Hello,

We build small cleaning machines and sell them through dealers to cafés, clinics and shops. The dealers now want an autonomous robot that sweeps, vacuums and wet-mops hard floors in one pass. We expect to build 1,500 a year.

It works between chairs and shelving. It must turn on the spot inside a 450 mm circle and pass under shelves 400 mm above the floor. One person carries it between storeys, so it may weigh 20 kg at most when empty, and it will sometimes be picked up by one side. People will also lean on top of it, with up to 300 N.

It should take 2 litres of clean water, bring the dirty water and at least half a litre of dry debris home, and clean a strip at least 180 mm wide. We want 0.6 m/s on clear floor, two hours' work on a charge, and door sills of 10 mm crossed. It must not drive off a stair, it must slow down near obstacles, and anyone must be able to stop it by hand.

Our dock exists already. The robot drives in nose first. The two charging contacts are 112 mm apart and 107 mm above the floor, and the infrared beacon is at 140 mm.

Shop staff look after it at closing time. Whatever soaks up or collects dirty water must come out for rinsing without tools, with the machine standing on its wheels. Nothing should work if it is put back in the wrong place, and water spilt while filling must not reach the electronics. Dealers do the repairs, with ordinary hand tools.

We are assemblers. We can have moulds made, but we have no press tools for metal, and two fitters build each machine at a bench.

# The design

## A drum that turns in its own circle

The 450 mm circle settles the outline. A square body 385 mm wide would sweep 544 mm when it turns, so I draw a round drum of 385 mm with a bumper 10 mm proud of it. Two driven wheels stand on the centre line, with a castor in front and one behind, so the robot turns about its own axis. With a steered wheel in front and a fixed axle at the rear, it would turn about that axle and swing its nose out of the circle.

I estimate 17.5 kg dry. With 2 litres of water that is 19.5 kg, or 191 N.

Two 4 mm aluminium plates make three storeys. The cleaning heads hang under the chassis. Battery and drive motors stand between chassis and deck. Tanks, dust box and most of the electronics sit on the deck. I also consider putting the water low. In the 88 mm between the plates, two 2-litre tanks would cover about 45,000 of the chassis's 109,000 mm², just where wheels, motors and battery stand, and they would need side doors. On the deck they lift out under one lid.

I budget 120 W, so two hours take 240 Wh. A pack that has aged to 80% of its capacity must then have held 240 / 0.8 = 300 Wh when new. Drive motors, wheel springs, air duct and wet head leave room for 24 lithium iron phosphate cells. At 3.3 Ah each they would hold 253 Wh and last only 1.7 h once aged, so I take cells of 4 Ah: 24 × 3.2 V × 4 Ah = 307 Wh, in a pack of 25.6 V and 12 Ah. It lies low, over the axle.

## Sweep dry, then mop

Wet dust clogs a suction path, so the brush runs ahead of the wet roller, with 113 mm between their axes. The brush is 210 mm long and carries two rubber blades and two bristle strips. At 1,000 rpm and 0.25 N·m it needs 26 W, and I buy a 30 W gear motor. Air and dirt rise through a neck into the dust box; the air passes a filter and leaves through the fan.

Rigidly mounted, the brush guard's skids would strike every sill. The head therefore trails on two arms hinged 82 mm ahead of the brush, and its skids' toes can rise by 10 mm.

For mopping, a flat pad would carry its dirt along until someone washed it. A sponge roller can be rinsed as it turns. It is 60 mm across and 211 mm long, and runs at 300 rpm against the travel. A rib squeezes it by 2.5 mm, then ten 1 mm holes drip clean water onto it. A tray catches what is wrung out, and a pump lifts that into the waste tank. The 72 mm gear motor sits mostly inside the roller; end to end with it in the same width, it would leave only about 140 mm of sponge, short of the 180 mm asked.

The hood over this roller has one section from end to end, with water gallery, wringing rib and screw ports. It is a sawn aluminium extrusion. A self-locking actuator of 60 N lifts the wet head, which lies on the floor with 15 N. One stainless ball rail guides it, so scrubbing drag cannot jam it.

## Keeping the tyres loaded

Each 140 mm wheel has a 2 N·m gear motor at 82 rpm: π × 0.14 × 82 / 60 = 0.60 m/s. Both together push with 2 × 2 / 0.07 = 57 N, and 114 N at peak. The motor stands above and ahead of the axle and drives the hub by a 1:1 toothed belt, which leaves the middle free for the battery.

A trailing arm is the obvious suspension. With its pivot 86 mm ahead of the axle and 137 mm up, the 29 N of traction at one wheel would change that wheel's load by 29 × 137 / 86 = 46 N. I let the arm slide upright on a ball rail instead. The traction moment then puts about 90 N on each end of the carriage's 43 mm steel block, which is rated at 6.37 kN.

The spring gives 0.7 N/mm × 61.6 mm = 43 N. With the module's own 14 N, each tyre bears 57 N, and still 43 N after dropping 20 mm. The arms ride on their upper stops. Floating at mid travel, one full tank (20 N, 100 mm off centre) would lean the body by at least 3.5°.

## Stopping short of the stair

I take 2.2 m/s² for braking on wet tile. At 19.5 kg that needs 43 N, a grip of 0.38 on the tyres' 114 N, which has to be tested. With 20 ms of delay the robot stops in 94 mm from 0.6 m/s, 35 mm from 0.35 and under 5 mm from 0.1. The cliff sensors look 88 mm ahead of the tyres and 45 mm ahead of the front castor. So 0.6 m/s is allowed only while a front sensor sees clear floor 240 to 400 mm ahead. Otherwise the limit is 0.35, and 0.1 near edges, near obstacles and in reverse.

The bumper is the last resort. It trips two light barriers after 2 mm and has 4 mm left. The stop button opens a transistor and a relay in series, and the relay's back contact brakes the wheels.

## Closing time

The lid is held by one captive knob. Under it, both tanks and the dust box lift out. A key in each tank's bay leaves a swapped tank 14 mm proud, its valve shut and the lid open. Without a key the dust box would also fit turned end for end, and the dirt would enter the filter from its clean side. So a key at one side of its bay enters a groove in the box's foot. A turned box stands on it 13 mm proud and 11 mm above the gaskets, the centre post keeps it from tipping down onto them, and the lid stays open. For the wet roller, a hatch in the skirt pulls off its magnets. Four turns free a thumb screw, the roller swings back 11° and pulls off its motor. Tray and strainer follow by hand. The tank bays drain through the deck, and the electronics bays have roofs that fall 2° toward the tanks.

## How it is made and put together

Curved covers, tanks and ducts justify moulds at this volume, and they get draft and rounded roots. Without press tools, metal plates are laser-cut and folded. Round pieces are turned.

The fitters build upward from the chassis: wheel modules, bumper, both heads, castors, battery and control board. The deck arrives with fan, pumps, power board and lidar already on it. Well, bay covers, side panels, skirt, shells and crown follow, and last the lift-out vessels and the lid. Plugs are labelled. The lift's plug is of another series than the pumps', so those leads cannot be swapped. The looms are tied to deck, chassis and bay walls, and the hoses to the wet head have slack for its 18 mm stroke.

## Against the brief

- **Turning circle:** met, about 405 mm over the bumper, and at most 449 mm with the soft facing that it still needs.
- **Height:** met, 340 mm at the knob.
- **Mass:** 17.5 kg by estimate; to be weighed.
- **Cleaning width:** met, 210 mm. There is no side brush, so about 93 mm along a wall stays unswept.
- **Water and debris:** met for 2 litres of clean water, which just fill the tank, and for about 0.7 litres of debris. The waste tank reports full at about 1.7 litres, so all the dirty water comes home only if the floor keeps 0.3 litres of each fill; to be tested. At the feed pump's full 0.1 l/min a fill lasts 20 minutes, so long runs need a lower rate or refills.
- **Speed:** to be tested. The motors' rated 82 rpm give 0.60 m/s with nothing in hand, and a tyre flattens under load; if it falls short, the belt needs a faster ratio.
- **Two hours:** to be tested. A new pack lasts 307 / 120 = 2.6 h at the budgeted load. At 80% of its capacity it still holds 307 × 0.8 = 246 Wh and lasts 246 / 120 = 2.05 h. That is only 2% over, so the cells' capacity and the 120 W must both be measured. Fan, brush, roller and computer are rated at 45 + 30 + 30 + 10 = 115 W before the wheels take any, so brush and roller must run well below that; otherwise the fan must draw less or the pack must grow.
- **10 mm sill:** to be tested. The skirt clears the floor by 16 mm. A front castor bearing (191 − 114) / 2 = 38 N needs 51 N to climb from a standstill, and wet tile gives 43. At 0.35 m/s the robot carries 1.2 J against the 0.4 J needed; at 0.1 m/s it has only 0.1 J, so it must not take a sill for an obstacle and creep up to it.
- **Stairs and obstacles:** the distances work on paper; to be tested. Missed for whatever steps in within the stopping distance: it is still struck, and by a hard bumper. At 0.6 m/s that is a blow of 3.5 J, so the bumper needs a soft facing; how thick has to be tested, within the 22 mm that the turning circle leaves, and the dock must still take it. The lidar sees only about 61° to each side of the front, hence the slow reverse.
- **Stopping by hand:** the button is in reach, 9 mm proud of the rear shell. How far the robot rolls on against its braking resistor has to be measured.
- **Leaning, 300 N:** missed at the lid's edge. Between a wheel and the front castor the line of support runs 98 mm from the centre, so the load tips the robot with 300 × 0.079 = 24 N·m against 191 × 0.098 = 19 N·m. Castors in pairs, set apart, must widen its stance. With the load in the middle, the deck sees about 50 MPa round the centre post, before the effect of its holes; to be tested with the lid on.
- **Lifting by one side, 170 N:** a moulded ledge and two tabs under the deck carry it; to be tested. Filled, the robot weighs 191 N, and a jerk can double that, so the grip must hold 382 N; otherwise a metal strap has to tie it to the deck.
- **Dock:** the places fit, but contact isn't shown. The pads' middles lie 18 mm behind the bumper's nose, so I need to know how far your dock's contacts reach; to be tested again with the soft facing, behind which the pads lie deeper. They are 35 mm wide and centred 113 mm apart at 107 mm, and the receiver looks out at 139 mm.
- **Rinsing without tools:** met for roller, tray, strainer and waste tank. Clearing hair from the dry brush means tipping the robot and undoing four screws.
- **Wrong place:** met for the tanks and the dust box by their keys, and for the roller, whose closed end can't pass over the motor. A tray turned back to front may still hang on its magnets; one pair must be poled against the other, which the model doesn't set yet.
- **Spills:** roofs and drains are in place; to be tested with water.
- **Repairs:** met with hand tools for all that is screwed. Bonded bearings are changed together with the piece that holds them, and a new battery means lifting the deck.

The model that follows doesn't yet have the soft bumper, the wider stance, the opposed tray magnets or a grip proved for the full robot. Please hold its release until it has all four.

design.py (build123d, millimetres) builds the pieces and their assembly, and ends with product, the parts list, where each made piece names the folder of its shop programs. Its other words: bodies: what moves as one, the first standing still; joins: how the copies of a body hold; joints: a tree, each at 0 in the pose drawn; stops: copies that meet at the end of a range; couples: gears, screws, belts and cables; rolls: how it runs on the floor; springs: their two ends; order: each copy with the way it comes from, and how far; show: about six seconds of the product at work; along: threaded on before the wire is fixed; carries: the load of its use; yearly: how many are made in a year; spec: the ratings, loads, sizes and flows of such a product; drives: what moves each axis; tools: tool points with their payload; harnesses: wires and cables with their ends, holds and runs, cut to length. Part 1 of 5:

FILE: design.py
"""Commercial floor-cleaning robot: it sweeps, vacuums and mops. The front is -y; the origin lies on the floor under the drum's axis."""
import math

from build123d import *


# Drum
WALL = 2.5
DRUM_R = 192.5
INNER_R = DRUM_R - WALL
LEDGE_R = INNER_R - 2
SHELL_Z0, SHELL_Z1, DIP_Z = 76, 306, 279
SEAM_ANGLE, SEAM = 76, 0.3
RIB_Z = 243
GRIP_W, GRIP_H, GRIP_Z, GRIP_FLOOR, GRIP_LIP = 76, 40, 215, 167, 7
POCKET_W, POCKET_H, POCKET_Z, POCKET_FLOOR, POCKET_R = 124, 66, 264, 174, 9  # the stop button stands 9 proud of the drum, with 18 round its head
STOP_X, STOP_HOLE, STOP_FLAT, SWITCH_X, SWITCH_HOLE = 20, 16.2, 7, -34, 23
VENT_Z, VENT_W, VENT_H, VENT_PITCH, VENTS = 140, 4, 40, 9, 11
TAB_R, TAB_W, TAB_T, TAB_ANGLES, SIDE_TAB_ANGLES = 178, 12, 3, (-62, -28, 28, 62), (-11, 11)
DECK_LAP, GUSSETS = 8, (-24, -12, 0, 12, 24)

# Face
BEZEL_W, BEZEL_H, BEZEL_R, BEZEL_Z = 184, 38, 13, 209
SLOT_W, SLOT_H, SLOT_R = 166, 22, 3
PANEL_Z0, PANEL_Z1, HUMP_Z = 79, 133, 156
PANEL_X0, PANEL_X1, HUMP_X0, HUMP_X1 = 152, 146, 42, 34
DOCK_W, DOCK_H, DOCK_Z = 57, 14, 139
PAD_W, PAD_H, PAD_R, PAD_T, PAD_Z, PAD_ANGLE = 35, 34, 6, 1, 107, 17
PAD_SEAT_R = DRUM_R - 0.6
CORNER_X0, CORNER_X1, CORNER_H0, CORNER_H1, CORNER_Z = 124, 139, 42, 25, 106.5
CORNER_BEVEL, DOCK_BEVEL = 3, 1.5
LAMP_ANGLE = 45
LAMP_FOOT, LAMP_HEAD = (-37, -3), (8, 30)  # across the lens, at the dip and at the shoulder
LAMP_BOARD_R, LAMP_SCREWS = 181, ((-13, 286), (11, 297))
PANEL_SCREW_X, PANEL_BOSS_Y = 92, -157
DOCK_EAR, DOCK_SCREW_Z, DOCK_BOSS_Y, FRONT_SENSOR_X = 5.5, 126, -178, -20

# Crown and lid
CROWN_Z, LEDGE_Z, MOUTH_R = 315, 311, 166
LID_R, LID_RIM_Z, LID_Z, CUP_R = 177, 320, 327, 38
KNOB_D, KNOB_TOP = 40, 340
RIM_SCREW_R, RIM_SCREWS, CUP_SCREW_R, CUP_SCREWS = 159, 8, 85, 4
RIM_SEAT_Z, CUP_SEAT_Z = 313.5, 321.5
FRAME_TOP, FRAME_T, LID_PAD_T = LEDGE_Z - WALL, 3, 6
LID_GATE_R, GATE_RELIEF = 18, 10  # the lid's gate stands free in a hole of its frame, whichever way round that is fitted
POST_TOP, CROWN_SEAT_Z = FRAME_TOP - 2, LEDGE_Z - 2.4
STUD_L, KNOB_TURNS = 22, 8  # the stud is necked above its thread and stays in the lid frame, so the knob lifts the lid

# Bumper and skirt
BUMPER_Z0, BUMPER_Z1, BUMPER_R, BUMPER_LIP_R = 27, 75, 202.5, 195.5
BUMPER_END = (-40, -56)  # y of its ends, below and above
BUMPER_TRAVEL, ROD_X, ROD_Z, ROD_Y, ROD_L, ROD_HOLE = 6, 62, 64, -176, 40, 6.3
SKIRT_Z, SKIRT_R = 16, 189.6
SKIRT_WELLS = ((173, 31), (173, -31), (170, 137), (170, 158), (170, -158))  # radius and angle
HATCH_ANGLE, HATCH_W, HATCH_Z, HATCH_FOOT, HATCH_LAP = -129, 94, 75, 22, 3  # mop roller, tray and strainer leave by it
LINTEL_Y, HATCH_MAGNET, MAGNET = -170, (32, -177), (6, 3)

# Frame
CHASSIS_Z, CHASSIS_T, CHASSIS_R = 82, 4, 186
FLOOR = CHASSIS_Z + CHASSIS_T
DECK_Z, DECK_T, DECK_R = 174, 4, 187
DECK = DECK_Z + DECK_T
POST_X, POST_Y = 141, 99
CASTOR_Y, CASTOR_H, CASTOR_D, CASTOR_TRAIL = 142, 70, 50, 15
BAY_Y, BAY_T, BAY_W, BAY_TOP, BAY_ROOF_R, BAY_SCREW = 99, 1.5, 248, 297, 170.5, (116, 109)
ROOF_W, ROOF_FALL, ROOF_LIP, EAVES, WALL_GAP, WALL_SEAL = 216, 2, 4, 4, 3.7, 5  # the roofs fall toward the tanks

# Miniature profile rails of size 15, and the bars that carry them
RAIL_W, RAIL_H, RAIL_PITCH, RAIL_TOP, CARRIAGE_W, CARRIAGE_PITCH = 15, 10, 40, 16, 32, 25
LONG_CARRIAGE, SHORT_CARRIAGE = (58.8, 43.4, 25), (42.1, 26.7, 20)  # length, steel block, screws along the rail
BAR_W, BAR_T, GROOVE_W, GROOVE_DEPTH, BAR_SCREW, BAR_THREAD = 30, 12, RAIL_W + 0.1, 1.5, 8, 11

# Wheel modules; places are (y, z)
TRACK, WHEEL_D, WHEEL_W, RIM_D, TREAD_BLOCKS = 305, 140, 30, 126, 24
AXLE_Z = WHEEL_D / 2
# The arms slide upright, so traction can't lift the body; they ride on their upper stops, so one full tank can't lean it
ARM_X, ARM_T, ARM_DROP = 113.5, 5, 20
ARM_IN, ARM_OUT = ARM_X - ARM_T / 2, ARM_X + ARM_T / 2
CARRIAGE = Vector(-86, 137.5)
DRIVE_PITCH, DRIVE_TEETH, DRIVE_CENTRES, DRIVE_ANGLE = 5, 30, 75, 129  # HTD 5M belt, 300 long
DRIVE_WAY = Vector(1, 0).rotate(Axis.Z, DRIVE_ANGLE)
DRIVE_MOTOR = Vector(0, AXLE_Z) + DRIVE_WAY * DRIVE_CENTRES
DRIVE_MOTOR_L, DRIVE_PCD, DRIVE_SHIFT = 88, 35, 1.5  # the motor shifts in slots to tension its belt
PULLEY_X, PULLEY_W, BELT_W = 118.2, 13, 9
HUB_FACE, HUB_FLANGE, HUB_PCD, WEB_T = 158, 54, 44, 3
STRUT_Y, STRUT_D, BUFFER_BORE, BUFFER_L = 35, 12, 8, 3
LUG_Z, LUG_W, LUG_Y, TAIL_Y = FLOOR + BUFFER_L + ARM_DROP, 18, 16, 24
DROP_SENSOR_Y, DROP_TRIP = -108, 15
SPRING_WIRE, SPRING_D, SPRING_COILS, SPRING_FREE = 1.4, 15.5, 20, 120  # 0.7 N/mm: with the module's own 14 N, 57 N on each wheel, and still 43 N at full drop

# Sweeping head
BRUSH_Y, BRUSH_Z, BRUSH_L, CORE_D, CORE_BORE = -48, 24, 210, 24, 10.3
BRISTLE_R, BLADE_R = BRUSH_Z + 2.5, BRUSH_Z + 1.5  # both bend on the floor
HEAD_HINGE, HEAD_SINK, HEAD_RISE = Vector(-130, 70), 3, 9  # the head trails on two arms and rides on the skids of its guard: their toes sink by 3 and rise by 10
SKIDS_X, RAMP, HORN_R = (108, 114), 30, 3
HANGER, HANGER_SCREW, HANGER_BORE, HEAD_PLAY = (11, 25, 20), 8, 6.1, 0.5
MOUTH_W, LIP_T, LIP_FOOT, NOSE = 48, 1.2, 7, 52
TUNNEL_R, SOLE, SOLE_W, BRUSH_BEARING_X = 28, -14, 78, 109  # heights from the roller's axis
NECK_D, NECK_FOOT, NECK_TOP, RISER_D, FELT_T = 28.4, 42, 64, 40, 3  # the neck swings in the riser, level with the hinge
BRUSH_PITCH, BRUSH_TEETH, BRUSH_CENTRES, BRUSH_ANGLE, BRUSH_SHIFT = 3, 20, 54, 160, 1  # HTD 3M belt, 168 long
BRUSH_WAY = Vector(1, 0).rotate(Axis.Z, BRUSH_ANGLE)
BRUSH_MOTOR = Vector(BRUSH_Y, BRUSH_Z) + BRUSH_WAY * BRUSH_CENTRES
BRUSH_MOTOR_X, BRACKET_T, BRACKET_SEAT, BRACKET_SCREWS = 109.3, 2.5, 38, ((84, -5), (99, -5))
SPINDLE_X, SLEEVE_X, SLEEVE_D, DRIVE_PIN, DRIVE_PIN_AT, BRUSH_TILT = 94, 107.2, 19, (3, 16), 4, 10
SMALL_MOTOR_L, SMALL_PCD = 72, 28
CASE_R, CASE_H, CASE_WALL, CASE_EAR = (13.9, 20.1), 22.2, 1.5, 4.5  # the belt's cover, round spindle and motor

# Wet head; places are (y, z)
MOP_Y, MOP_Z, MOP_L, MOP_CORE = 65, 30, 211, 48
HOOD_L, HOOD_FRONT, HOOD_ROOF, SHOULDER_Y, SHOULDER_Z, SHOULDER_T = 220, 13, 57.5, (84, 106), 67.5, 6.5
PLATE_X, PLATE_T, PLATE_FOOT, PLATE_REAR = 110.8, 2, 14, 98
# The roller turns against the travel: the sponge rises from the floor past the tray's lip, is wrung by the hood's rib, and then takes clean water down to the floor
WIPE, WIPE_ANGLE, WRING, WRING_ANGLE, WRINGER_T = 0.5, 158, 2.5, 138, 3  # the lip squeezes it less than the floor's 1, the rib more
GALLERY, DRAIN, SUMP = (47.5, 61.5), (31.5, 52), (22.5, 25)
HOOD_PORTS = (((21.5, 47.5), -45), ((38, 61), 120), ((93, 64), 90))  # screw ports and the way they open
DRIP_HOLES, DRIP_PITCH = 10, 20
TRAY_Z, TRAY_MAGNETS = 17, ((70, 8), (-70, 8))
HOLDER_NOSE, HOLDER_D, MOP_MOTOR_X, HINGE_X, HINGE_D, SWING = 36, 42, 45, 122, 8, 11  # the roller swings back toward the hatch and pulls off its motor
YOKE_T, COLLAR, COLLAR_TURNS = 3, (8, 1.8), 4
STUB_D, STUB_NOSE, FORK_W, FORK_MOUTH_R = 12.5, (4, 1.8), 4.4, 2  # the stub's nose lies in the drain plate's slot
PIPE_X, PIPE_Y, PIPE_TOP, PIPE_D, PIPE_WALL, PIPE_BEND = 131, 85.5, 134, 6, 0.8, 9
DIP_X, STRAINER_X, STRAINER_L = 98, 84, 80
STROKE, LIFT, MOP_FLOAT = 18, 13.5, 14  # lowered, the head lies on the floor by its own 15 N and lifts the actuator off its seat
LIFT_X, LIFT_Y, FLOAT_SCREW_L = 28, 99, 20
MAST_X, MAST_Y, MAST_L, STAND_Z, STAND_T, STAND_W = -22, 95.5, 72, 110, 3, 36  # one ball rail guides the head, so the scrubbing drag can't jam it

# Water and air
THIN = 2
WELL_Z, WELL_H, WELL_EAR_X, SPOUT_X, SPOUT_L = DECK + THIN, 18, 171, 150, 8
TANK_X, TANK_Y, TANK_R, TANK_Z, TANK_SEAM, TANK_TOP = 43, 94, 163, WELL_Z + 2, 290, 296
VALVE_X, FILLER, FILLER_D, FILLER_L, FINGER_X, FINGER_Y = 60, (90, 48), 76, 9, (88, 126), -28  # a hand goes through the filler
WASTE_PIPE_TOP = 286
GLAND_D, GLAND_FLOOR, GLAND_TOP, GLAND_LEAD, GLAND_ANGLE = 10.4, DECK + 1, DECK + 3.7, 1.2, 20  # for an O-ring 8 x 1.5, squeezed by 0.3; lead-in to ISO 3601-2
WELL_SLOT = 1.6  # the spigots locate the well; its ears are slotted for the scatter of its shrinkage
KEY_X, KEY_Y, KEY_H = 57, 25, 16  # in the wrong bay a tank stands 14 proud on the key: its valve stays shut, and the lid won't close
BIN_KEY_X = 28  # turned end for end, the dust box stands 13 proud on its own key, 11 above its gaskets
BIN_X, BIN_Z, BIN_TOP, STANDPIPE_Z, INLET_D, FILTER_Y = 41, WELL_Z + 2.8, 299, 266, 36, 50
SEAL_W, SEAL_GAP, FILTER_D, FILTER_L, COLLAR_L, AIR_GASKET_D = 5, 3.5, 60, 110, 8, 52
DUCT_W, DUCT_Z, DUCT_TOP, FAN_Y, FAN_PCD = 50, 160, DECK_Z - 1, 145, 38
DUCT_ROOT_R = 0.7  # it ends short of the heads of the fan's screws
PUMP_X, PUMP_Y, PUMP_PORT_Z, PORT_STEP, PUMP_REACH = 55, 150, 162, 10, 27  # the lower port lies in the middle of the head's travel

# Electrics
BATTERY, BATTERY_Y, TRAY_T = (192, 100, 69), 29, 1.5  # four staggered rows of six cells take 173 x 96 x 66, the board one end
BELL_WALL, BELL_DRAFT, BELL_FOOT, BELL_SCREW, BATTERY_LEAD = 1.6, 1.5, 3, (105, 38), (-80, 106)
VOLTS, BOARD_T = 25.6, 1.6
CONTROL_BOARD, CONTROL_AT = (124, 66), Vector(0, -125, CHASSIS_Z + 20)
POWER_BOARD, POWER_AT = (148, 62), Vector(0, 135, DECK_Z + 10)
LAMP_BOARD = (36, 15)
LIDAR_Y, COMPUTER_Z, SPEAKER = -125, 260, (-32, -85)
LEVELS = ((85, 214), (-85, 278))  # x, z: clean tank low, waste tank full
PRESENCES = ((-85, 280), (0, 280))  # x, z: no pump runs without the waste tank, no fan without the dust box
# On wet tile the tyres brake at 2.2 m/s2. With 20 ms of delay the robot stands after 94 from 0.6 m/s, after 35 from 0.35 and after 5 from 0.1.
# It runs at 0.6 only while the front sensor sees clear floor from 240 to 400 ahead, else at 0.35; near an edge or an obstacle, and in reverse, at 0.1.
CLIFF_R, CLIFF_DROP = 177, 50  # the lenses hang 26 above the floor, and see 17 degrees to each side through the skirt
CLIFF_ANGLES = ((60, -90), (166, 55), (14, 125))  # round the drum, and the way of the ear: 88 ahead of a tyre, 15 to 45 behind the rear castor, 45 ahead of the front one
CORNER_SENSOR = (174, 43)  # they see obstacles and the floor beside the front sensor's field
CHASSIS_GROMMET, MOP_GROMMET, DECK_GROMMET, CLIFF_GROMMETS = (72, -84), (121, 104), (100, 128), ((152.5, -86.5), (34, 170), (34, -170))

# Holes
CLEAR = {2.2: 2.4, 3: 3.4, 3.5: 3.9, 4: 4.5, 5: 5.5, 6: 6.6, 8: 8.5}
PITCH = {2: 0.4, 3: 0.5, 4: 0.7, 5: 0.8, 6: 1, 8: 1.25, 12: 1, 16: 1}  # M12 and M16 are fine
PILOT = {2.2: 1.75, 2.9: 2.3, 3.5: 2.8}
SINK_D = 9  # for ISO 10642 M4
WIDE_CLEAR = {3: 3.8, 4: 4.8}  # in mouldings whose screws stand over 300 apart, where shrinkage scatters by 0.8

# Mouldings
DRAFT, SHUT_OFF = 1, 3  # degrees: on the piece, and where the mould's halves shut on each other
ROOT_R, THIN_ROOT_R, RIB_ROOT_R = 1.2, 1, 0.5  # inside corners of walls, thin walls and ribs

X, Y, Z = Vector(1, 0, 0), Vector(0, 1, 0), Vector(0, 0, 1)
SIDES = (1, -1)
BASED = (Align.CENTER, Align.CENTER, Align.MIN)
CUT, COMMON = Mode.SUBTRACT, Mode.INTERSECT


def at(point, axis=Z, across=None):
    """A place at the point whose z runs along the axis, and whose x runs across."""
    return Plane(origin=point, z_dir=axis, x_dir=across if across is not None else Y if abs(Vector(axis).X) > 0.99 else X).location


def around(radius, angle):
    """x and y of a point so many degrees round the drum from its front, toward +x."""
    return radius * math.sin(math.radians(angle)), -radius * math.cos(math.radians(angle))


def corners(x, y):
    return [(a * x, b * y) for b in (-1, 1) for a in SIDES]


def lean(height, angle=DRAFT):
    return height * math.tan(math.radians(angle))


def pin(d, length, mode=Mode.ADD):
    """A round pin or hole that stands on the current places."""
    Cylinder(d / 2, length, align=BASED, mode=mode)


def boss(d, length, draft=DRAFT, mode=Mode.ADD):
    """A drafted boss or hole: d at the current places, widening from there (narrowing, if draft is negative)."""
    Cone(d / 2, d / 2 + lean(length, draft), length, align=BASED, mode=mode)


def edges_at(part, z):
    """The edges that lie level at that height."""
    return part.edges().filter_by(lambda edge: all(abs((edge @ t).Z - z) < 0.001 for t in (0, 0.3, 1)))


def block(x, y, z, mode=Mode.ADD):
    """A box between two values on each axis."""
    with Locations((min(x), min(y), min(z))):
        Box(abs(x[1] - x[0]), abs(y[1] - y[0]), abs(z[1] - z[0]), align=Align.MIN, mode=mode)


def outline(points):
    """A sketch through corners (u, v) or (u, v, fillet radius)."""
    flat = [p[:2] for p in points]
    area = sum(a[0] * b[1] - b[0] * a[1] for a, b in zip(flat, flat[1:] + flat[:1]))
    with BuildSketch() as sketch:
        Polygon(*(flat if area > 0 else flat[::-1]), align=None)
        for u, v, radius in (p for p in points if len(p) > 2):
            fillet(sketch.vertices().sort_by_distance((u, v, 0))[0], radius)
    return sketch.sketch


def rounded(width, height, radius, centre=(0, 0)):
    with BuildSketch() as sketch:
        with Locations(centre):
            RectangleRounded(width, height, radius)
    return sketch.sketch


def grown(shape, amount):
    with BuildSketch() as sketch:
        add(shape)
        offset(amount=amount)
    return sketch.sketch


def spun(points, mode=Mode.ADD):
    """Revolves corners (r, z) or (r, z, fillet radius) about z."""
    revolve(Plane.XZ * outline(points), Axis.Z, mode=mode)


def curved(shape, r0, r1):
    """The part of the drum's front between two radii that lies behind a sketch (x, z)."""
    with BuildPart() as patch:
        with BuildSketch(Plane.XY.rotated((0, 0, 90))):
            Circle(r1)
            Circle(r0, mode=CUT)
        extrude(amount=KNOB_TOP, both=True)
        extrude(Plane.XZ * shape, r1 + 1, dir=-Y, mode=COMMON)
    return patch.part


def trimmed(part, *rims):
    """The larger part of a patch, cut by the ruled face between two rims: each a sketch (x, z) and the drum's radius there."""
    wires = [sorted(curved(shape, r - 1, r).faces().sort_by(SortBy.AREA)[-2:], key=lambda f: f.bounding_box().min.Y)[0].outer_wire() for shape, r in rims]
    return max(part.solid().split(Shell.make_loft(wires, ruled=True), Keep.ALL), key=lambda s: s.volume)


def sector(points, angle):
    """A section (r, z) swept so many degrees to each side of the front."""
    with BuildPart() as swept:
        revolve(Rot(0, 0, -90 - angle) * (Plane.XZ * outline(points)), Axis.Z, 2 * angle)
    return swept.part


def band(r0, r1, z0, z1):
    return [(r0, z0), (r1, z0), (r1, z1), (r0, z1)]


def stepped(steps, start=0, inside=False, edge=0.5):
    """Corners (r, z) of a shaft or bore of steps (diameter, length), with its outer edges chamfered."""
    points, z, way = [], start, -1 if inside else 1
    for k, (d, length) in enumerate(steps):
        drops = [way * (d - steps[n][0]) / 2 if 0 <= n < len(steps) else 2 * edge for n in (k - 1, k + 1)]
        first, last = [min(edge, max(drop, 0) / 2, length / 4) * (not is_groove(steps, n) or inside) for drop, n in zip(drops, (k - 1, k + 1))]
        points += [(d / 2 - way * first, z), (d / 2, z + first), (d / 2, z + length - last), (d / 2 - way * last, z + length)]
        z += length
    return list(dict.fromkeys(points))


def is_groove(steps, k):
    return 0 < k < len(steps) - 1 and steps[k][0] < min(steps[k - 1][0], steps[k + 1][0])


def turned(steps, bore=(), taps=(None, None)):
    """A turned piece along z from 0; taps: thread, depth and, if it has one, the depth of a clear mouth, in its first and its last end."""
    length = sum(step[1] for step in steps)
    with BuildPart() as piece:
        spun(stepped(steps) + (stepped(bore, inside=True)[::-1] if bore else [(0, length), (0, 0)]))
        for tap, place in zip(taps, (Location(), at((0, 0, length), -Z))):
            if tap:
                size, depth, *mouth = tap
                core, end = (size - PITCH[size]) / 2, depth + 3 * PITCH[size]
                revolve(place * (Plane.XZ * outline([(0, 0), (size / 2, 0), (size / 2, depth), (core, depth), (core, end), (0, end + 0.6 * core)])), Axis.Z, mode=CUT)
                for deep in mouth:
                    revolve(place * (Plane.XZ * outline([(0, 0), (CLEAR[size] / 2, 0), (CLEAR[size] / 2, deep), (0, deep + 0.3 * CLEAR[size])])), Axis.Z, mode=CUT)
    return piece.part


def bent(path, thickness):
    """The section (x, z) of a strip that is bent along a middle line; the inner radius is one thickness."""
    path = [Vector(p) for p in path]
    normals = [(b - a).normalized().rotate(Axis.Z, 90) for a, b in zip(path, path[1:])]
    faces = []
    for side in SIDES:
        shift = side * thickness / 2
        bends = [(*tuple(p + (m + n) * shift / (1 + m.dot(n)))[:2], thickness * (1 if side * m.cross(n).Z > 0 else 2)) for p, m, n in zip(path[1:], normals, normals[1:])]
        faces += [tuple(path[0] + normals[0] * shift)[:2], *bends, tuple(path[-1] + normals[-1] * shift)[:2]][::side]
    return Plane.XZ * outline(faces)


def holes(*groups):
    """Round holes in the current sketch: (diameter, places) for each size."""
    for d, places in groups:
        with Locations(*places):
            Circle(d / 2, mode=CUT)


def slots(length, angle, *groups):
    """Parallel slots in the current sketch: (width, places) for each size."""
    for width, places in groups:
        with Locations(*places):
            SlotCenterToCenter(length, width, rotation=angle, mode=CUT)


def bolt_circle(diameter, centre=(0, 0), start=45, count=4):
    return [Vector(centre) + Vector(diameter / 2, 0).rotate(Axis.Z, start + 360 * k / count) for k in range(count)]


def sleeve(outer, bore, length):
    with BuildPart() as tube:
        with BuildSketch():
            Circle(outer / 2)
            Circle(bore / 2, mode=CUT)
        extrude(amount=length)
    return tube.part


# ---------------------------------------------------------------- covers

SEAM_DEG = math.degrees(SEAM / DRUM_R)
POSTS = corners(POST_X, POST_Y)
CLIFF_PLACES = [Pos(*around(CLIFF_R, side * angle), CHASSIS_Z - CLIFF_DROP - 2) * Rot(0, 0, side * ear) for angle, ear in CLIFF_ANGLES for side in SIDES]
HATCH = Rot(0, 0, HATCH_ANGLE)
HATCH_MAGNETS = [(side * HATCH_MAGNET[0], HATCH_MAGNET[1]) for side in SIDES]
WELLS, LINTEL_SCREW = [around(*well) for well in SKIRT_WELLS], around(-HATCH_MAGNET[1], HATCH_ANGLE)
SKIRT_SCREWS = WELLS + [LINTEL_SCREW]
DOCK_SCREWS_X = [x + side * DOCK_EAR for x in (0, FRONT_SENSOR_X) for side in SIDES]


def panel_outline():
    half = [(PANEL_X0, PANEL_Z0, 4), (PANEL_X1, PANEL_Z1, 10), (HUMP_X0, PANEL_Z1, 8), (HUMP_X1, HUMP_Z, 10)]
    return outline(half + [(-x, z, r) for x, z, r in half[::-1]])


def corner_outline(side, z=CORNER_Z):
    return outline([(side * CORNER_X0, z - CORNER_H0 / 2, 1), (side * CORNER_X1, z - CORNER_H1 / 2, 2), (side * CORNER_X1, z + CORNER_H1 / 2, 2), (side * CORNER_X0, z + CORNER_H0 / 2, 1)])


def lamp_edge(edge, z):
    """Where the lens's inner (0) or outer (1) edge crosses the height z."""
    return LAMP_FOOT[edge] + (LAMP_HEAD[edge] - LAMP_FOOT[edge]) * (z - DIP_Z) / (SHELL_Z1 - DIP_Z)


def shell_wall(angle):
    """The drum's wall with its stiffening rib, which ends short of the side panels' laps."""
    rib = [(INNER_R + 1, RIB_Z + 0.8), (INNER_R - 4, RIB_Z + 0.5), (INNER_R - 4, RIB_Z - 0.5), (INNER_R + 1, RIB_Z - 0.8)]
    with BuildPart() as wall:
        add(sector(band(INNER_R, DRUM_R, SHELL_Z0, SHELL_Z1), angle))
        add(sector(rib, angle - 2))
    return wall.part


def deck_tabs(angles, drilled):
    """Drafted tabs that reach in from a shell and lie on the deck."""
    with BuildPart() as tabs:
        with BuildSketch(Plane.XY.offset(DECK - 1)):
            for x, y in (around(TAB_R, angle) for angle in angles):
                add(outline([(x - TAB_W / 2 - 1, y - 40), (x + TAB_W / 2 + 1, y - 40), (x + TAB_W / 2, y + 6, 4), (x - TAB_W / 2, y + 6, 4)]))
        extrude(amount=TAB_T + 2)
        tip, root = TAB_R - 14, INNER_R + 1
        add(sector([(r, DECK + lean(DECK_R - 2 - r)) for r in (tip, root)] + [(r, DECK + TAB_T + lean(r - TAB_R - 1)) for r in (root, tip)], 70), mode=COMMON)
        if drilled:
            with Locations(*[(*around(TAB_R, angle), DECK - 1) for angle in angles]):
                pin(CLEAR[3], TAB_T + 2, CUT)
    return tabs.part


def pocket(width, height, z, floor, wall=0):
    """A drafted pocket in the drum's front, grown by a wall."""
    with BuildPart() as room:
        extrude(Plane.XZ.offset(DRUM_R + 1) * rounded(width + 2 * wall, height + 2 * wall, POCKET_R + wall, (0, z)), -(DRUM_R + 1 - floor + wall), taper=3)
        fillet(room.edges().group_by(Axis.Y)[-1], ROOT_R + wall)
        if wall:
            Cylinder(INNER_R + 1, KNOB_TOP, align=BASED, mode=COMMON)
    return room.part


def pocket_wall(width, height, z, floor):
    """A pocket's back, blended into the inside of the drum's wall."""
    with BuildPart() as back:
        add(sector(band(INNER_R, INNER_R + 2, z - height, z + height), 45))
        add(pocket(width, height, z, floor, WALL))
        fillet(back.edges(Select.NEW), ROOT_R)
        extrude(Plane.XZ * rounded(width + 4 * WALL, height + 4 * WALL, POCKET_R, (0, z)), DRUM_R, mode=COMMON)
    return back.part


def make_front_shell(drilled=True):
    with BuildPart() as shell:
        add(shell_wall(SEAM_ANGLE - SEAM_DEG))
        add(deck_tabs(TAB_ANGLES, drilled))
        # the dip for the crown and both lamps
        top = SHELL_Z1 + 1
        add(sector(band(LEDGE_R, DRUM_R + 1, DIP_Z, top), LAMP_ANGLE - 10), mode=CUT)
        for side in SIDES:
            notch = outline([(side * u, z) for u, z in ((-50, DIP_Z), (lamp_edge(1, DIP_Z), DIP_Z), (lamp_edge(1, top), top), (-50, top))])
            add(Rot(0, 0, side * LAMP_ANGLE) * curved(notch, LEDGE_R, DRUM_R + 1), mode=CUT)
        extrude(Plane.XZ * rounded(BEZEL_W + 0.2, BEZEL_H + 0.2, BEZEL_R + 0.1, (0, BEZEL_Z)), DRUM_R + 1, mode=CUT)
        # the lower panel's opening, with a ledge and two bridges behind it
        extrude(Plane.XZ * grown(panel_outline(), 2 * SEAM), DRUM_R + 1, dir=-Y, mode=CUT)
        with BuildSketch(mode=Mode.PRIVATE) as ledge:
            add(grown(panel_outline(), 3))
            add(grown(panel_outline(), -2.5), mode=CUT)
            with Locations(*[(side * PANEL_SCREW_X, PAD_Z) for side in SIDES]):
                Rectangle(20, PANEL_Z1 - PANEL_Z0)
            with Locations((0, FLOOR)):
                Rectangle(2 * DRUM_R, 20, align=(Align.CENTER, Align.MAX), mode=CUT)
        add(curved(ledge.sketch, LEDGE_R, INNER_R))
        with BuildPart(mode=Mode.PRIVATE) as cups:
            with Locations(*[at((side * PANEL_SCREW_X, PANEL_BOSS_Y + 2, PAD_Z), -Y) for side in SIDES]):
                boss(11, 20)
            Cylinder(INNER_R - 1, KNOB_TOP, align=BASED, mode=COMMON)
        add(cups.part)
        with Locations(*[at((side * PANEL_SCREW_X, PANEL_BOSS_Y, PAD_Z), -Y) for side in SIDES]):
            boss(7, 20, mode=CUT)
            Cylinder(CLEAR[3] / 2, 6, mode=CUT)
    return shell.part


def make_rear_shell(drilled=True):
    """Built facing the front, like the other shells."""
    with BuildPart() as shell:
        add(shell_wall(SEAM_ANGLE - SEAM_DEG))
        add(deck_tabs(TAB_ANGLES, drilled))
        add(pocket_wall(POCKET_W, POCKET_H, POCKET_Z, POCKET_FLOOR))
        add(pocket(POCKET_W, POCKET_H, POCKET_Z, POCKET_FLOOR), mode=CUT)
        with BuildSketch(Plane.XZ):
            with Locations((-STOP_X, POCKET_Z)):
                Circle(STOP_HOLE / 2)
                with Locations((0, STOP_FLAT + 0.1)):  # keys the button against the twist of its release
                    Rectangle(STOP_HOLE, 2, align=(Align.CENTER, Align.MIN), mode=CUT)
            with Locations((-SWITCH_X, POCKET_Z)):
                Circle(SWITCH_HOLE / 2)
            with Locations((0, VENT_Z)), GridLocations(VENT_PITCH, 1, VENTS, 1):
                SlotOverall(VENT_H, VENT_W, rotation=90)
        extrude(amount=DRUM_R + 1, mode=CUT)
    return shell.part


def grip_window():
    """The grip's roof is open behind its lip, so that four fingers hook round it."""
    sill = GRIP_Z + GRIP_H / 2 - POCKET_R - 1
    with BuildPart() as window:
        extrude(Plane.YZ * outline([(-DRUM_R, sill), (30 - DRUM_R, sill - lean(30, 3)), (30 - DRUM_R, RIB_Z), (-DRUM_R, RIB_Z)]), GRIP_W / 2 + WALL + 1, both=True)
        Cylinder(DRUM_R - GRIP_LIP, KNOB_TOP, align=BASED, mode=COMMON)
    return window.part


def make_side_panel(drilled=True):
    """With a carrying grip, and laps that lie behind the front and rear shells."""
    half = 90 - SEAM_ANGLE
    with BuildPart() as panel:
        edge, depth = around(INNER_R, half)
        between_laps, between_seams = [outline([(side * (x + lean(y)), depth + y) for side, y in ((1, 20), (1, -20), (-1, -20), (-1, 20))]) for x in (edge - 1.6, edge)]
        add(sector(band(LEDGE_R, INNER_R, FLOOR, SHELL_Z1 - 8), half + 1.2))
        extrude(between_laps, KNOB_TOP, mode=CUT)
        with BuildPart():
            add(sector(band(INNER_R, DRUM_R, SHELL_Z0, SHELL_Z1), half + 1))
            extrude(between_seams, KNOB_TOP, mode=COMMON)
        # the deck's rim lies between two ledges; the lower one, its gussets and the tabs take the weight when the robot is carried
        add(deck_tabs(SIDE_TAB_ANGLES, drilled=False).mirror(Plane.XY.offset(DECK - DECK_T / 2)))
        root = INNER_R + 1
        for tip, face, way in ((DECK_R - DECK_LAP, DECK_Z, -1), (DECK_R - 3, DECK + 0.2, 1)):
            add(sector([(r, face + way * lean(DECK_R - r)) for r in (tip, root)] + [(r, face + way * (1.8 - lean(DECK_R - r))) for r in (root, tip)], half - 0.2))
        with BuildPart():
            add(sector([(DECK_R - DECK_LAP + 0.5, DECK_Z - 1), (root, DECK_Z - 1), (root, DECK_Z - 22)], half))
            webs = [outline([(x - 0.9, -DRUM_R), (x + 0.9, -DRUM_R), (x + 0.6, 18 - DRUM_R), (x - 0.6, 18 - DRUM_R)]) for x in GUSSETS]
            extrude(Sketch() + webs, DECK_Z, mode=COMMON)
        if drilled:
            with Locations(*[(*around(TAB_R, angle), DECK_Z - TAB_T - 1) for angle in SIDE_TAB_ANGLES]):
                pin(CLEAR[3], TAB_T + 2, CUT)
        with BuildPart():
            add(pocket_wall(GRIP_W, GRIP_H, GRIP_Z, GRIP_FLOOR))
            add(grip_window(), mode=CUT)
        add(pocket(GRIP_W, GRIP_H, GRIP_Z, GRIP_FLOOR), mode=CUT)
    return panel.part


def make_lower_panel():
    posts = [at((side * PANEL_SCREW_X, PANEL_BOSS_Y, PAD_Z), -Y) for side in SIDES] + [at((x, DOCK_BOSS_Y, DOCK_SCREW_Z), -Y) for x in DOCK_SCREWS_X]
    windows = [(rounded(DOCK_W, DOCK_H, 3, (0, DOCK_Z)), DOCK_BEVEL)] + [(corner_outline(side), CORNER_BEVEL) for side in SIDES]
    with BuildPart() as panel:
        with Locations(*posts):
            boss(6.2, 16)
        Cylinder(INNER_R + 1, KNOB_TOP, align=BASED, mode=COMMON)
        add(trimmed(curved(grown(panel_outline(), 1), INNER_R, DRUM_R), (grown(panel_outline(), 0.1), INNER_R - 0.5), (grown(panel_outline(), -0.1), DRUM_R + 0.5)))
        with Locations(*posts):
            boss(PILOT[2.9] + 0.1, 8.5, -0.6, CUT)
        for side in SIDES:
            add(Rot(0, 0, side * PAD_ANGLE) * curved(rounded(PAD_W + 0.6, PAD_H + 0.6, PAD_R + 0.3, (0, PAD_Z)), PAD_SEAT_R, DRUM_R + 1), mode=CUT)
        with BuildSketch(Plane.XZ):
            add([shape for shape, bevel in windows])
            with Locations(*[(around(INNER_R + 1, side * PAD_ANGLE)[0], PAD_Z) for side in SIDES]):
                Circle(3.2)
        extrude(amount=DRUM_R + 1, mode=CUT)
        for shape, bevel in windows:
            add(trimmed(panel.part, (grown(shape, -0.3), DRUM_R - 0.8), (grown(shape, bevel + 0.3), DRUM_R + 0.1)), mode=Mode.REPLACE)
    return panel.part


def make_bezel():
    """A frame whose opening flares toward the front."""
    flare = [(rounded(SLOT_W + 2 * more, SLOT_H + 2 * more, SLOT_R + more), r) for more, r in ((-0.3, INNER_R + 0.4), (3, DRUM_R + 0.2))]
    with BuildPart() as bezel:
        add(curved(rounded(BEZEL_W, BEZEL_H, BEZEL_R), INNER_R, DRUM_R))
        add(curved(rounded(BEZEL_W + 6, BEZEL_H + 6, BEZEL_R + 3), INNER_R - 1.5, INNER_R))
        extrude(Plane.XZ * rounded(SLOT_W, SLOT_H, SLOT_R), DRUM_R + 1, mode=CUT)
        add(trimmed(bezel.part, *flare), mode=Mode.REPLACE)
    return bezel.part


def make_lidar_window():
    with BuildPart() as window:
        add(curved(rounded(SLOT_W + 10, SLOT_H + 12, 6), INNER_R - 3.5, INNER_R - 1.5))
    return window.part


def make_docking_window():
    with BuildPart() as window:
        add(curved(rounded(DOCK_W - 0.2, DOCK_H - 0.2, 2.9), INNER_R, DRUM_R - 0.8))
        add(curved(rounded(DOCK_W + 4, DOCK_H + 4, 5), INNER_R - 1.2, INNER_R))
    return window.part


def make_corner_window():
    """The right one; turned over, it is the left one."""
    with BuildPart() as window:
        add(curved(grown(corner_outline(1, 0), -0.1), INNER_R, DRUM_R - 0.8))
        add(curved(grown(corner_outline(1, 0), 2), INNER_R - 1.2, INNER_R))
    return window.part


def lamp_lens(side):
    low, high, lap = DIP_Z + 0.1, SHELL_Z1 - 0.1, DIP_Z - 4
    face = [(lamp_edge(0, low) + 0.2, low), (lamp_edge(1, low) - 0.2, low), (lamp_edge(1, high) - 0.2, high), (lamp_edge(0, high) + 0.2, high)]
    flange = [(LAMP_FOOT[0] + 5, lap), (lamp_edge(1, lap) + 7, lap), (lamp_edge(1, high) + 7, high), (lamp_edge(1, high) - 3, high), (lamp_edge(1, low + 2) - 3, low + 2), (LAMP_FOOT[0] + 5, low + 2)]
    with BuildPart() as lens:
        add(curved(outline([(side * u, z, 0.5) for u, z in face]), INNER_R, DRUM_R))
        add(curved(outline([(side * u, z, 0.5) for u, z in flange]), INNER_R - 1.5, INNER_R))
        with Locations(*[at((side * u, -LAMP_BOARD_R, z), -Y) for u, z in LAMP_SCREWS]):
            boss(4.6, INNER_R - LAMP_BOARD_R + 0.5)
            pin(PILOT[2.2], 7, CUT)
    return lens.part


def make_right_lamp_lens():
    return lamp_lens(1)


def make_left_lamp_lens():
    return lamp_lens(-1)


def under_crown(r0, r1):
    """What shells and lamps take of the drum below the crown's lower edge."""
    low = DIP_Z - 2
    with BuildPart() as below:
        add(Rot(0, 0, 180) * sector(band(r0, r1, low, SHELL_Z1), 180 - LAMP_ANGLE - 5))
        for side in SIDES:
            slant = outline([(side * u, z) for u, z in ((lamp_edge(0, low), low), (30, low), (30, SHELL_Z1), (LAMP_HEAD[0], SHELL_Z1))])
            add(Rot(0, 0, side * LAMP_ANGLE) * curved(slant, r0, r1))
    return below.part


def make_crown():
    with BuildPart() as crown:
        spun([(DRUM_R + 0.1, DIP_Z), (DRUM_R - 0.3, CROWN_Z, 3), (LID_R + 1.2, CROWN_Z, 1), (LID_R + 1, LEDGE_Z, ROOT_R / 2), (MOUTH_R, LEDGE_Z), (MOUTH_R, FRAME_TOP),
              (LID_R + 3.4, FRAME_TOP, ROOT_R), (LID_R + 3.6, CROWN_Z - WALL, ROOT_R), (INNER_R - 0.3, CROWN_Z - WALL, ROOT_R), (INNER_R + 0.1, DIP_Z)])
        add(under_crown(LEDGE_R, DRUM_R + 2), mode=CUT)
        # ribs that locate the shells' upper edges, and seats on the posts
        edge = outline([(LID_R + 2, CROWN_Z - 2), (LID_R + 2, FRAME_TOP), (INNER_R - 5, SHELL_Z1 - 5), (INNER_R - 1.2, SHELL_Z1 - 5), (INNER_R - 0.2, SHELL_Z1 - 2), (INNER_R - 0.1, SHELL_Z1), (INNER_R + 0.5, CROWN_Z - 2)])
        with BuildPart(mode=Mode.PRIVATE) as rib:
            extrude(Plane.XZ * edge, 1, both=True)
            extrude(Plane.YZ * outline([(-0.55, SHELL_Z1 - 6), (0.55, SHELL_Z1 - 6), (0.75, CROWN_Z), (-0.75, CROWN_Z)]), DRUM_R, mode=COMMON)
        for angle in (-25, 0, 25, 50, 77, 103, 130, 155, 180, 205):
            add(Rot(0, 0, angle) * rib.part)
        with Locations(*[(x, y, POST_TOP) for x, y in POSTS]):
            boss(12, 2.5)
            pin(CLEAR[4], 3, CUT)
        with Locations(*[(x, y, CROWN_SEAT_Z) for x, y in POSTS]):
            boss(8.2, 3, mode=CUT)
    return crown.part


def lid_section(inset):
    """Half of the lid's upper face, or of a face so much below it, closed to the axis."""
    rim, cup, floor = LID_R - inset, CUP_R + inset, LEDGE_Z - inset
    with BuildSketch(Plane.XZ) as section:
        with BuildLine():
            Polyline((cup, LID_Z - inset), (cup - 2, floor), (0, floor), (0, SHELL_Z1 - 30), (rim, SHELL_Z1 - 30), (rim, LEDGE_Z), (rim - 0.4, LID_RIM_Z - inset))
            SagittaArc((cup, LID_Z - inset), (rim - 0.4, LID_RIM_Z - inset), 1.2)
        make_face()
        for point, radius in (((rim, LID_RIM_Z - inset), 3.5 - inset), ((cup, LID_Z - inset), 3.5 - inset), ((cup - 2, floor), 3 + inset)):
            fillet(section.vertices().sort_by_distance((*point, 0))[0], radius)
    return section.sketch


RIM_PLACES = [around(RIM_SCREW_R, 360 * k / RIM_SCREWS) for k in range(RIM_SCREWS)]
CUP_PLACES = [around(CUP_SCREW_R, 45 + 360 * k / CUP_SCREWS) for k in range(CUP_SCREWS)]
LID_SCREWS = ((RIM_PLACES, WIDE_CLEAR[3], RIM_SEAT_Z, 6.5), (CUP_PLACES, CLEAR[5], CUP_SEAT_Z, 12))  # places, bore, seat, recess


def make_lid():
    with BuildPart() as lid:
        # bosses down to the lid frame
        for places, bore, seat, recess in LID_SCREWS:
            with Locations(*[(x, y, FRAME_TOP) for x, y in places]):
                boss(bore + 3.6, seat - FRAME_TOP)
            with Locations(*[(x, y, seat - 2) for x, y in places]):
                boss(recess + 3.6, 12)
        revolve(lid_section(1), Axis.Z, mode=COMMON)
        with BuildPart():
            revolve(lid_section(0), Axis.Z)
            revolve(lid_section(WALL), Axis.Z, mode=CUT)
            spun(band(MOUTH_R, DRUM_R, 0, LEDGE_Z), CUT)
        for places, bore, seat, recess in LID_SCREWS:
            with Locations(*[(x, y, seat) for x, y in places]):
                boss(recess, 12, mode=CUT)
            with Locations(*[at((x, y, seat), -Z) for x, y in places]):
                boss(bore, 14, 0.5, CUT)
        pin(CLEAR[6], KNOB_TOP, CUT)
    return lid.part


BUMPER_INSIDE = [(BUMPER_LIP_R, BUMPER_Z0 + 2.3), (BUMPER_R - WALL, BUMPER_Z0 + 5.2, 2), (BUMPER_R - WALL - 1.6, BUMPER_Z1 - 3.4, 1.2), (BUMPER_LIP_R, BUMPER_Z1 - 2.6)]


def bumper_side():
    """The bumper seen from the side (y, z), with its slanted, rounded end."""
    return outline([(-240, BUMPER_Z0 - 1), (BUMPER_END[0], BUMPER_Z0 - 1, 8), (BUMPER_END[1], BUMPER_Z1 + 1, 12), (-240, BUMPER_Z1 + 1)])


def make_bumper():
    rods = [at((side * ROD_X, ROD_Y, ROD_Z), -Y) for side in SIDES]
    with BuildPart() as bumper:
        with Locations(*rods):
            boss(11, 20)
        Cylinder(BUMPER_R - WALL, KNOB_TOP, align=BASED, mode=COMMON)
        add(sector([(BUMPER_LIP_R, BUMPER_Z1), (BUMPER_R - 1.7, BUMPER_Z1 - 1.5, 3.7), (BUMPER_R + 0.1, BUMPER_Z0 + 3.8, 4.5), (BUMPER_LIP_R + 1.5, BUMPER_Z0 + 0.1), (BUMPER_LIP_R, BUMPER_Z0), *BUMPER_INSIDE], 85))
        extrude(Plane.YZ * bumper_side(), BUMPER_R + 5, both=True, mode=COMMON)
        add(sector(band(BUMPER_LIP_R, BUMPER_LIP_R + 1.6, BUMPER_Z0, BUMPER_Z0 + 1), 1.8))  # land for the gate
        with Locations(*rods):
            boss(6.08, 11, -0.55, CUT)  # for an M5 heat-set insert
    return bumper.part


def skirt_section(inset, top=CHASSIS_Z):
    foot = SKIRT_R - lean(CHASSIS_Z - SKIRT_Z) - inset
    return [(0, SKIRT_Z + inset), (foot + lean(inset), SKIRT_Z + inset, 9 - inset), (foot + lean(top - SKIRT_Z), top), (0, top)]


def skirt_openings():
    """Where wheels, castors, cleaning heads and cliff sensors reach through the floor, and the mop roller's way to the hatch."""
    with BuildSketch() as openings:
        add([rounded(272, 216, 6), rounded(60, 30, 6, (0, 30 - CASTOR_Y))])
        add([rounded(WHEEL_W + 11, 131, 6, (side * (TRACK / 2 - 3), 0)) for side in SIDES])
        add(Pos(HINGE_X, MOP_Y) * Rot(0, 0, -SWING) * outline([(0, -34), (0, 34), (-270, 34), (-290, -34)]))
        with Locations((0, -CASTOR_Y), (0, CASTOR_Y)):
            Circle(CASTOR_D / 2 + CASTOR_TRAIL + 2.5)
        with Locations(*flat(place.position for place in CLIFF_PLACES)):
            Circle(7)
    return openings.sketch


def hatch_way(top):
    """The drafted gap in the skirt's wall and floor, built facing the front."""
    with BuildPart() as way:
        extrude(Pos(0, LINTEL_Y + lean(CHASSIS_Z - SKIRT_Z, SHUT_OFF) - 20, SKIRT_Z) * rounded(HATCH_W, 40, 6), top - SKIRT_Z, taper=SHUT_OFF)
    return way.part


def lintel():
    """The shelf over the hatch: it is screwed to the chassis, and holds two magnets."""
    under, back = CHASSIS_Z - WALL, SKIRT_R - 3
    with BuildPart() as shelf:
        add(sector([(160, CHASSIS_Z), (160, under), (back - 0.2, under, ROOT_R), (back, HATCH_Z), (back + 2, HATCH_Z), (back + 2, CHASSIS_Z)], 20))
        add(hatch_way(CHASSIS_Z), mode=COMMON)
        with Locations(*[(x, y, HATCH_Z) for x, y in HATCH_MAGNETS]):
            boss(MAGNET[0] + 3, under - HATCH_Z)
            pin(MAGNET[0] + 0.1, MAGNET[1], CUT)
    return shelf.part


def bumper_gates():
    """Notches in the skirt's rim for the bumper's rods, seen from the front."""
    return [outline([(side * ROD_X + u, z, *r) for u, z, *r in ((-10, CHASSIS_Z + 1), (-8.5, ROD_Z - 8.5, 6), (8.5, ROD_Z - 8.5, 6), (10, CHASSIS_Z + 1))]) for side in SIDES]


def make_skirt():
    with BuildPart() as skirt:
        spun(skirt_section(0))
        spun(skirt_section(WALL, FLOOR), CUT)
        extrude(skirt_openings(), SKIRT_Z + 20, mode=CUT)
        for gate in bumper_gates():
            extrude(Plane.XZ * gate, DRUM_R, dir=-Y, mode=CUT)
        # screw wells
        with Locations(*[at((x, y, CHASSIS_Z), -Z) for x, y in WELLS]):
            boss(14.2, CHASSIS_Z - SKIRT_Z - 1)
            fillet(skirt.edges(Select.NEW), ROOT_R)
            pin(WIDE_CLEAR[4], 5, CUT)
            with Locations((0, 0, WALL)):
                boss(10.2, CHASSIS_Z, mode=CUT)
        add(HATCH * hatch_way(HATCH_Z), mode=CUT)
        add(HATCH * lintel())
        for d, place in ((WIDE_CLEAR[4], LINTEL_SCREW), (12, POSTS[3])):
            with Locations(at((*place, CHASSIS_Z), -Z)):
                pin(d, WALL, CUT)
    return skirt.part


def magnet_cup():
    """A seat on the current places, in which a magnet is bonded flush."""
    boss(MAGNET[0] + 3.2, MAGNET[1] + 1.5, -DRAFT)
    pin(MAGNET[0] + 0.1, MAGNET[1], CUT)


def make_hatch():
    """It laps the skirt and hangs from the lintel's magnets; a finger pulls it off by its lower edge. Built facing the front."""
    under, inside, slope = HATCH_Z - WALL, SKIRT_R, lean(HATCH_Z - HATCH_FOOT, 0.55)
    half, edge = HATCH_W / 2 + HATCH_LAP, LINTEL_Y - 1
    with BuildPart() as hatch:
        extrude(Pos(0, edge - 15, HATCH_Z) * rounded(HATCH_W - 2 * lean(HATCH_Z - SKIRT_Z, SHUT_OFF) - 1, 30, 4), -WALL)
        Cylinder(inside + 1, KNOB_TOP, align=BASED, mode=COMMON)
        add(sector([(inside, HATCH_Z), (inside + slope, HATCH_FOOT), (DRUM_R - slope, HATCH_FOOT), (DRUM_R, HATCH_Z)], 20))
        fillet(edges_at(hatch, under).sort_by(Axis.Y)[0], ROOT_R)
        extrude(Plane.XZ * outline([(-half, HATCH_Z), (1 - half, HATCH_FOOT, 6), (half - 1, HATCH_FOOT, 6), (half, HATCH_Z)]), DRUM_R + 1, dir=-Y, mode=COMMON)
        with Locations(*[at((x, y, HATCH_Z), -Z) for x, y in HATCH_MAGNETS]):
            magnet_cup()
    return hatch.part


def make_charging_pad():
    with BuildPart() as pad:
        add(curved(rounded(PAD_W, PAD_H, PAD_R), PAD_SEAT_R, PAD_SEAT_R + PAD_T))
    return pad.part


def make_knob_grip():
    height = KNOB_TOP - LEDGE_Z
    with BuildPart() as knob:
        with BuildSketch(Plane.XY.offset(height - 14)) as star:
            Circle(KNOB_D / 2)
            with PolarLocations(KNOB_D / 2 + 2.5, 7, 90):
                Circle(6, mode=CUT)
            fillet(star.vertices().filter_by(lambda v: abs(v.Y) > 0.01 and math.hypot(v.X, v.Y) > KNOB_D / 2 - 0.01), 2.5)
        extrude(amount=14)
        fillet(knob.edges().group_by(Axis.Z)[-1], 1.5)
        spun([(0, 2), (8, 2), (9, height - 17), (14, height - 14), (0, height - 14)])
        pin(12, height, CUT)
        with Locations((0, 0, height - 1)):
            pin(16, 1, CUT)
    return knob.part

def make_knob_stud():
    height, neck = KNOB_TOP - LEDGE_Z, KNOB_TURNS * PITCH[6] - STUD_L
    with BuildPart() as stud:
        spun([(0, -STUD_L), (2.4, -STUD_L), (3, 0.6 - STUD_L), (3, neck - 0.5), (2.2, neck), (2.2, 0), (6, 0), (6, height - 1), (8, height - 1), (8, height), (0, height)])
    return stud.part


# ---------------------------------------------------------------- frame


def board_holes(size, centre=(0, 0)):
    return [Vector(centre) + corner for corner in corners(size[0] / 2 - 5, size[1] / 2 - 5)]


def flat(points):
    return [tuple(p)[:2] for p in points]


BAR_ENDS = [(s * BAR_SCREW, GROOVE_DEPTH - BAR_T / 2) for s in SIDES]  # the screws in a bar's end: across the rail, and off its seat
WHEEL_RAILS = [at((side * (ARM_IN - RAIL_TOP), CARRIAGE.X, (FLOOR + DECK_Z) / 2), side * X, Z) for side in SIDES]
MOP_RAIL = at((MAST_X, MAST_Y, SHOULDER_Z + MAST_L / 2), Y, Z)
FRAME_SCREWS, MAST_SCREWS = [flat((place * Pos(0, y, z)).position for place in places for y, z in BAR_ENDS) for places in (WHEEL_RAILS, [MOP_RAIL])]
STAND_Y = MAST_Y + RAIL_TOP
STAND_SCREWS = [(MAST_X + s * 10, STAND_Y + 15) for s in SIDES]
GUARD_SCREWS = corners(85, 34)
HANGER_X = BRUSH_MOTOR_X - HEAD_PLAY - HANGER[0] / 2
HANGER_SCREWS = [(x, HEAD_HINGE.X + y) for x, y in corners(HANGER_X, HANGER_SCREW)]
GUIDE_EAR, GUIDE_Y = 12.5, ROD_Y + 29
BUMPER_GUIDE_SCREWS = [(side * ROD_X + s * GUIDE_EAR, GUIDE_Y) for side in SIDES for s in SIDES]
ACTUATOR_EAR, SENSOR_EAR, LIDAR_EAR, SPEAKER_EAR, PUMP_EAR, LEVEL_EAR, FORK_SENSOR_EAR = 20, 12, 29, 16, 11, 15, 17
BEAM_Y = ROD_Y + ROD_L + 6.5
BEAM_SCREWS = [(side * ROD_X + s * FORK_SENSOR_EAR, BEAM_Y) for side in SIDES for s in SIDES]
DROP_SCREWS = [(side * ARM_X + s * FORK_SENSOR_EAR, DROP_SENSOR_Y) for side in SIDES for s in SIDES]
ACTUATOR_SCREWS = [(LIFT_X + s * ACTUATOR_EAR, LIFT_Y) for s in SIDES]
BELL_SCREWS = [(x, BATTERY_Y + y) for x, y in corners(*BELL_SCREW)]
CLIFF_SCREWS = flat((place * Pos(0, -SENSOR_EAR)).position for place in CLIFF_PLACES)
CORNER_PLACES = [Rot(0, 0, side * CORNER_SENSOR[1]) * Pos(0, -CORNER_SENSOR[0], FLOOR) for side in SIDES]
CORNER_SCREWS = flat((place * Pos(s * SENSOR_EAR, 0)).position for place in CORNER_PLACES for s in SIDES)
STRUTS = [(side * ARM_X, STRUT_Y) for side in SIDES]
VALVES, SPOUTS = [[(side * x, 0) for side in SIDES] for x in (VALVE_X, SPOUT_X)]
WELL_SCREWS = [(side * WELL_EAR_X, 0) for side in SIDES]
DUCT_SCREWS = [(s * 31, y) for y in (FILTER_Y, 110) for s in SIDES] + [(s * 27, FAN_Y + 28) for s in SIDES]
PUMP_SCREWS = [(side * PUMP_X + s * PUMP_EAR, PUMP_Y) for side in SIDES for s in SIDES]
LIDAR_SCREWS = [(s * LIDAR_EAR, LIDAR_Y) for s in SIDES]
SPEAKER_SCREWS = [(SPEAKER[0], SPEAKER[1] + s * SPEAKER_EAR) for s in SIDES]
SIDE_SCREWS, SHELL_SCREWS = [[around(TAB_R, turn + a) for turn in turns for a in angles] for turns, angles in (((90, -90), SIDE_TAB_ANGLES), ((0, 180), TAB_ANGLES))]
CHASSIS_GROMMETS = [(side * CHASSIS_GROMMET[0], CHASSIS_GROMMET[1]) for side in SIDES] + [MOP_GROMMET]
LEAD_GROMMETS = [(side * x, y) for x, y in CLIFF_GROMMETS for side in SIDES]


def make_chassis():
    inner, tyre = ARM_IN - 1.5, (TRACK - WHEEL_W) / 2 - 3
    notch = [(200, -76), (inner, -76, 3), (inner, TAIL_Y + 2.5, 3), (tyre, TAIL_Y + 2.5, 3), (tyre, 76, 3), (200, 76)]
    with BuildPart() as chassis:
        with BuildSketch():
            Circle(CHASSIS_R)
            add([outline([(side * x, *rest) for x, *rest in notch]) for side in SIDES], mode=CUT)
            add(rounded(CARRIAGE_W + 3, 29, 2, (MAST_X, STAND_Y - 13.5)), mode=CUT)  # the wet head's mast and carriage pass here
            holes((CLEAR[5], POSTS), (CLEAR[8], [(0, -CASTOR_Y), (0, CASTOR_Y)]), (RISER_D + 0.4, [(0, BRUSH_Y)]), (20, CHASSIS_GROMMETS), (12, LEAD_GROMMETS),
                  (10, [(LIFT_X, LIFT_Y)] + [(side * PIPE_X, PIPE_Y) for side in SIDES]), (4.2, flat(board_holes(CONTROL_BOARD, CONTROL_AT))))
            holes((5, ACTUATOR_SCREWS), (4, SKIRT_SCREWS + BUMPER_GUIDE_SCREWS + BELL_SCREWS + STAND_SCREWS),
                  (3, HANGER_SCREWS + DROP_SCREWS + CLIFF_SCREWS + CORNER_SCREWS + BEAM_SCREWS + SPEAKER_SCREWS))  # tapped
        extrude(amount=CHASSIS_T)
        with Locations(*[at((x, y, 0), -Z) for x, y in FRAME_SCREWS + STRUTS]):
            CounterSinkHole(CLEAR[4] / 2, SINK_D / 2, CHASSIS_T, 90)
    return chassis.part
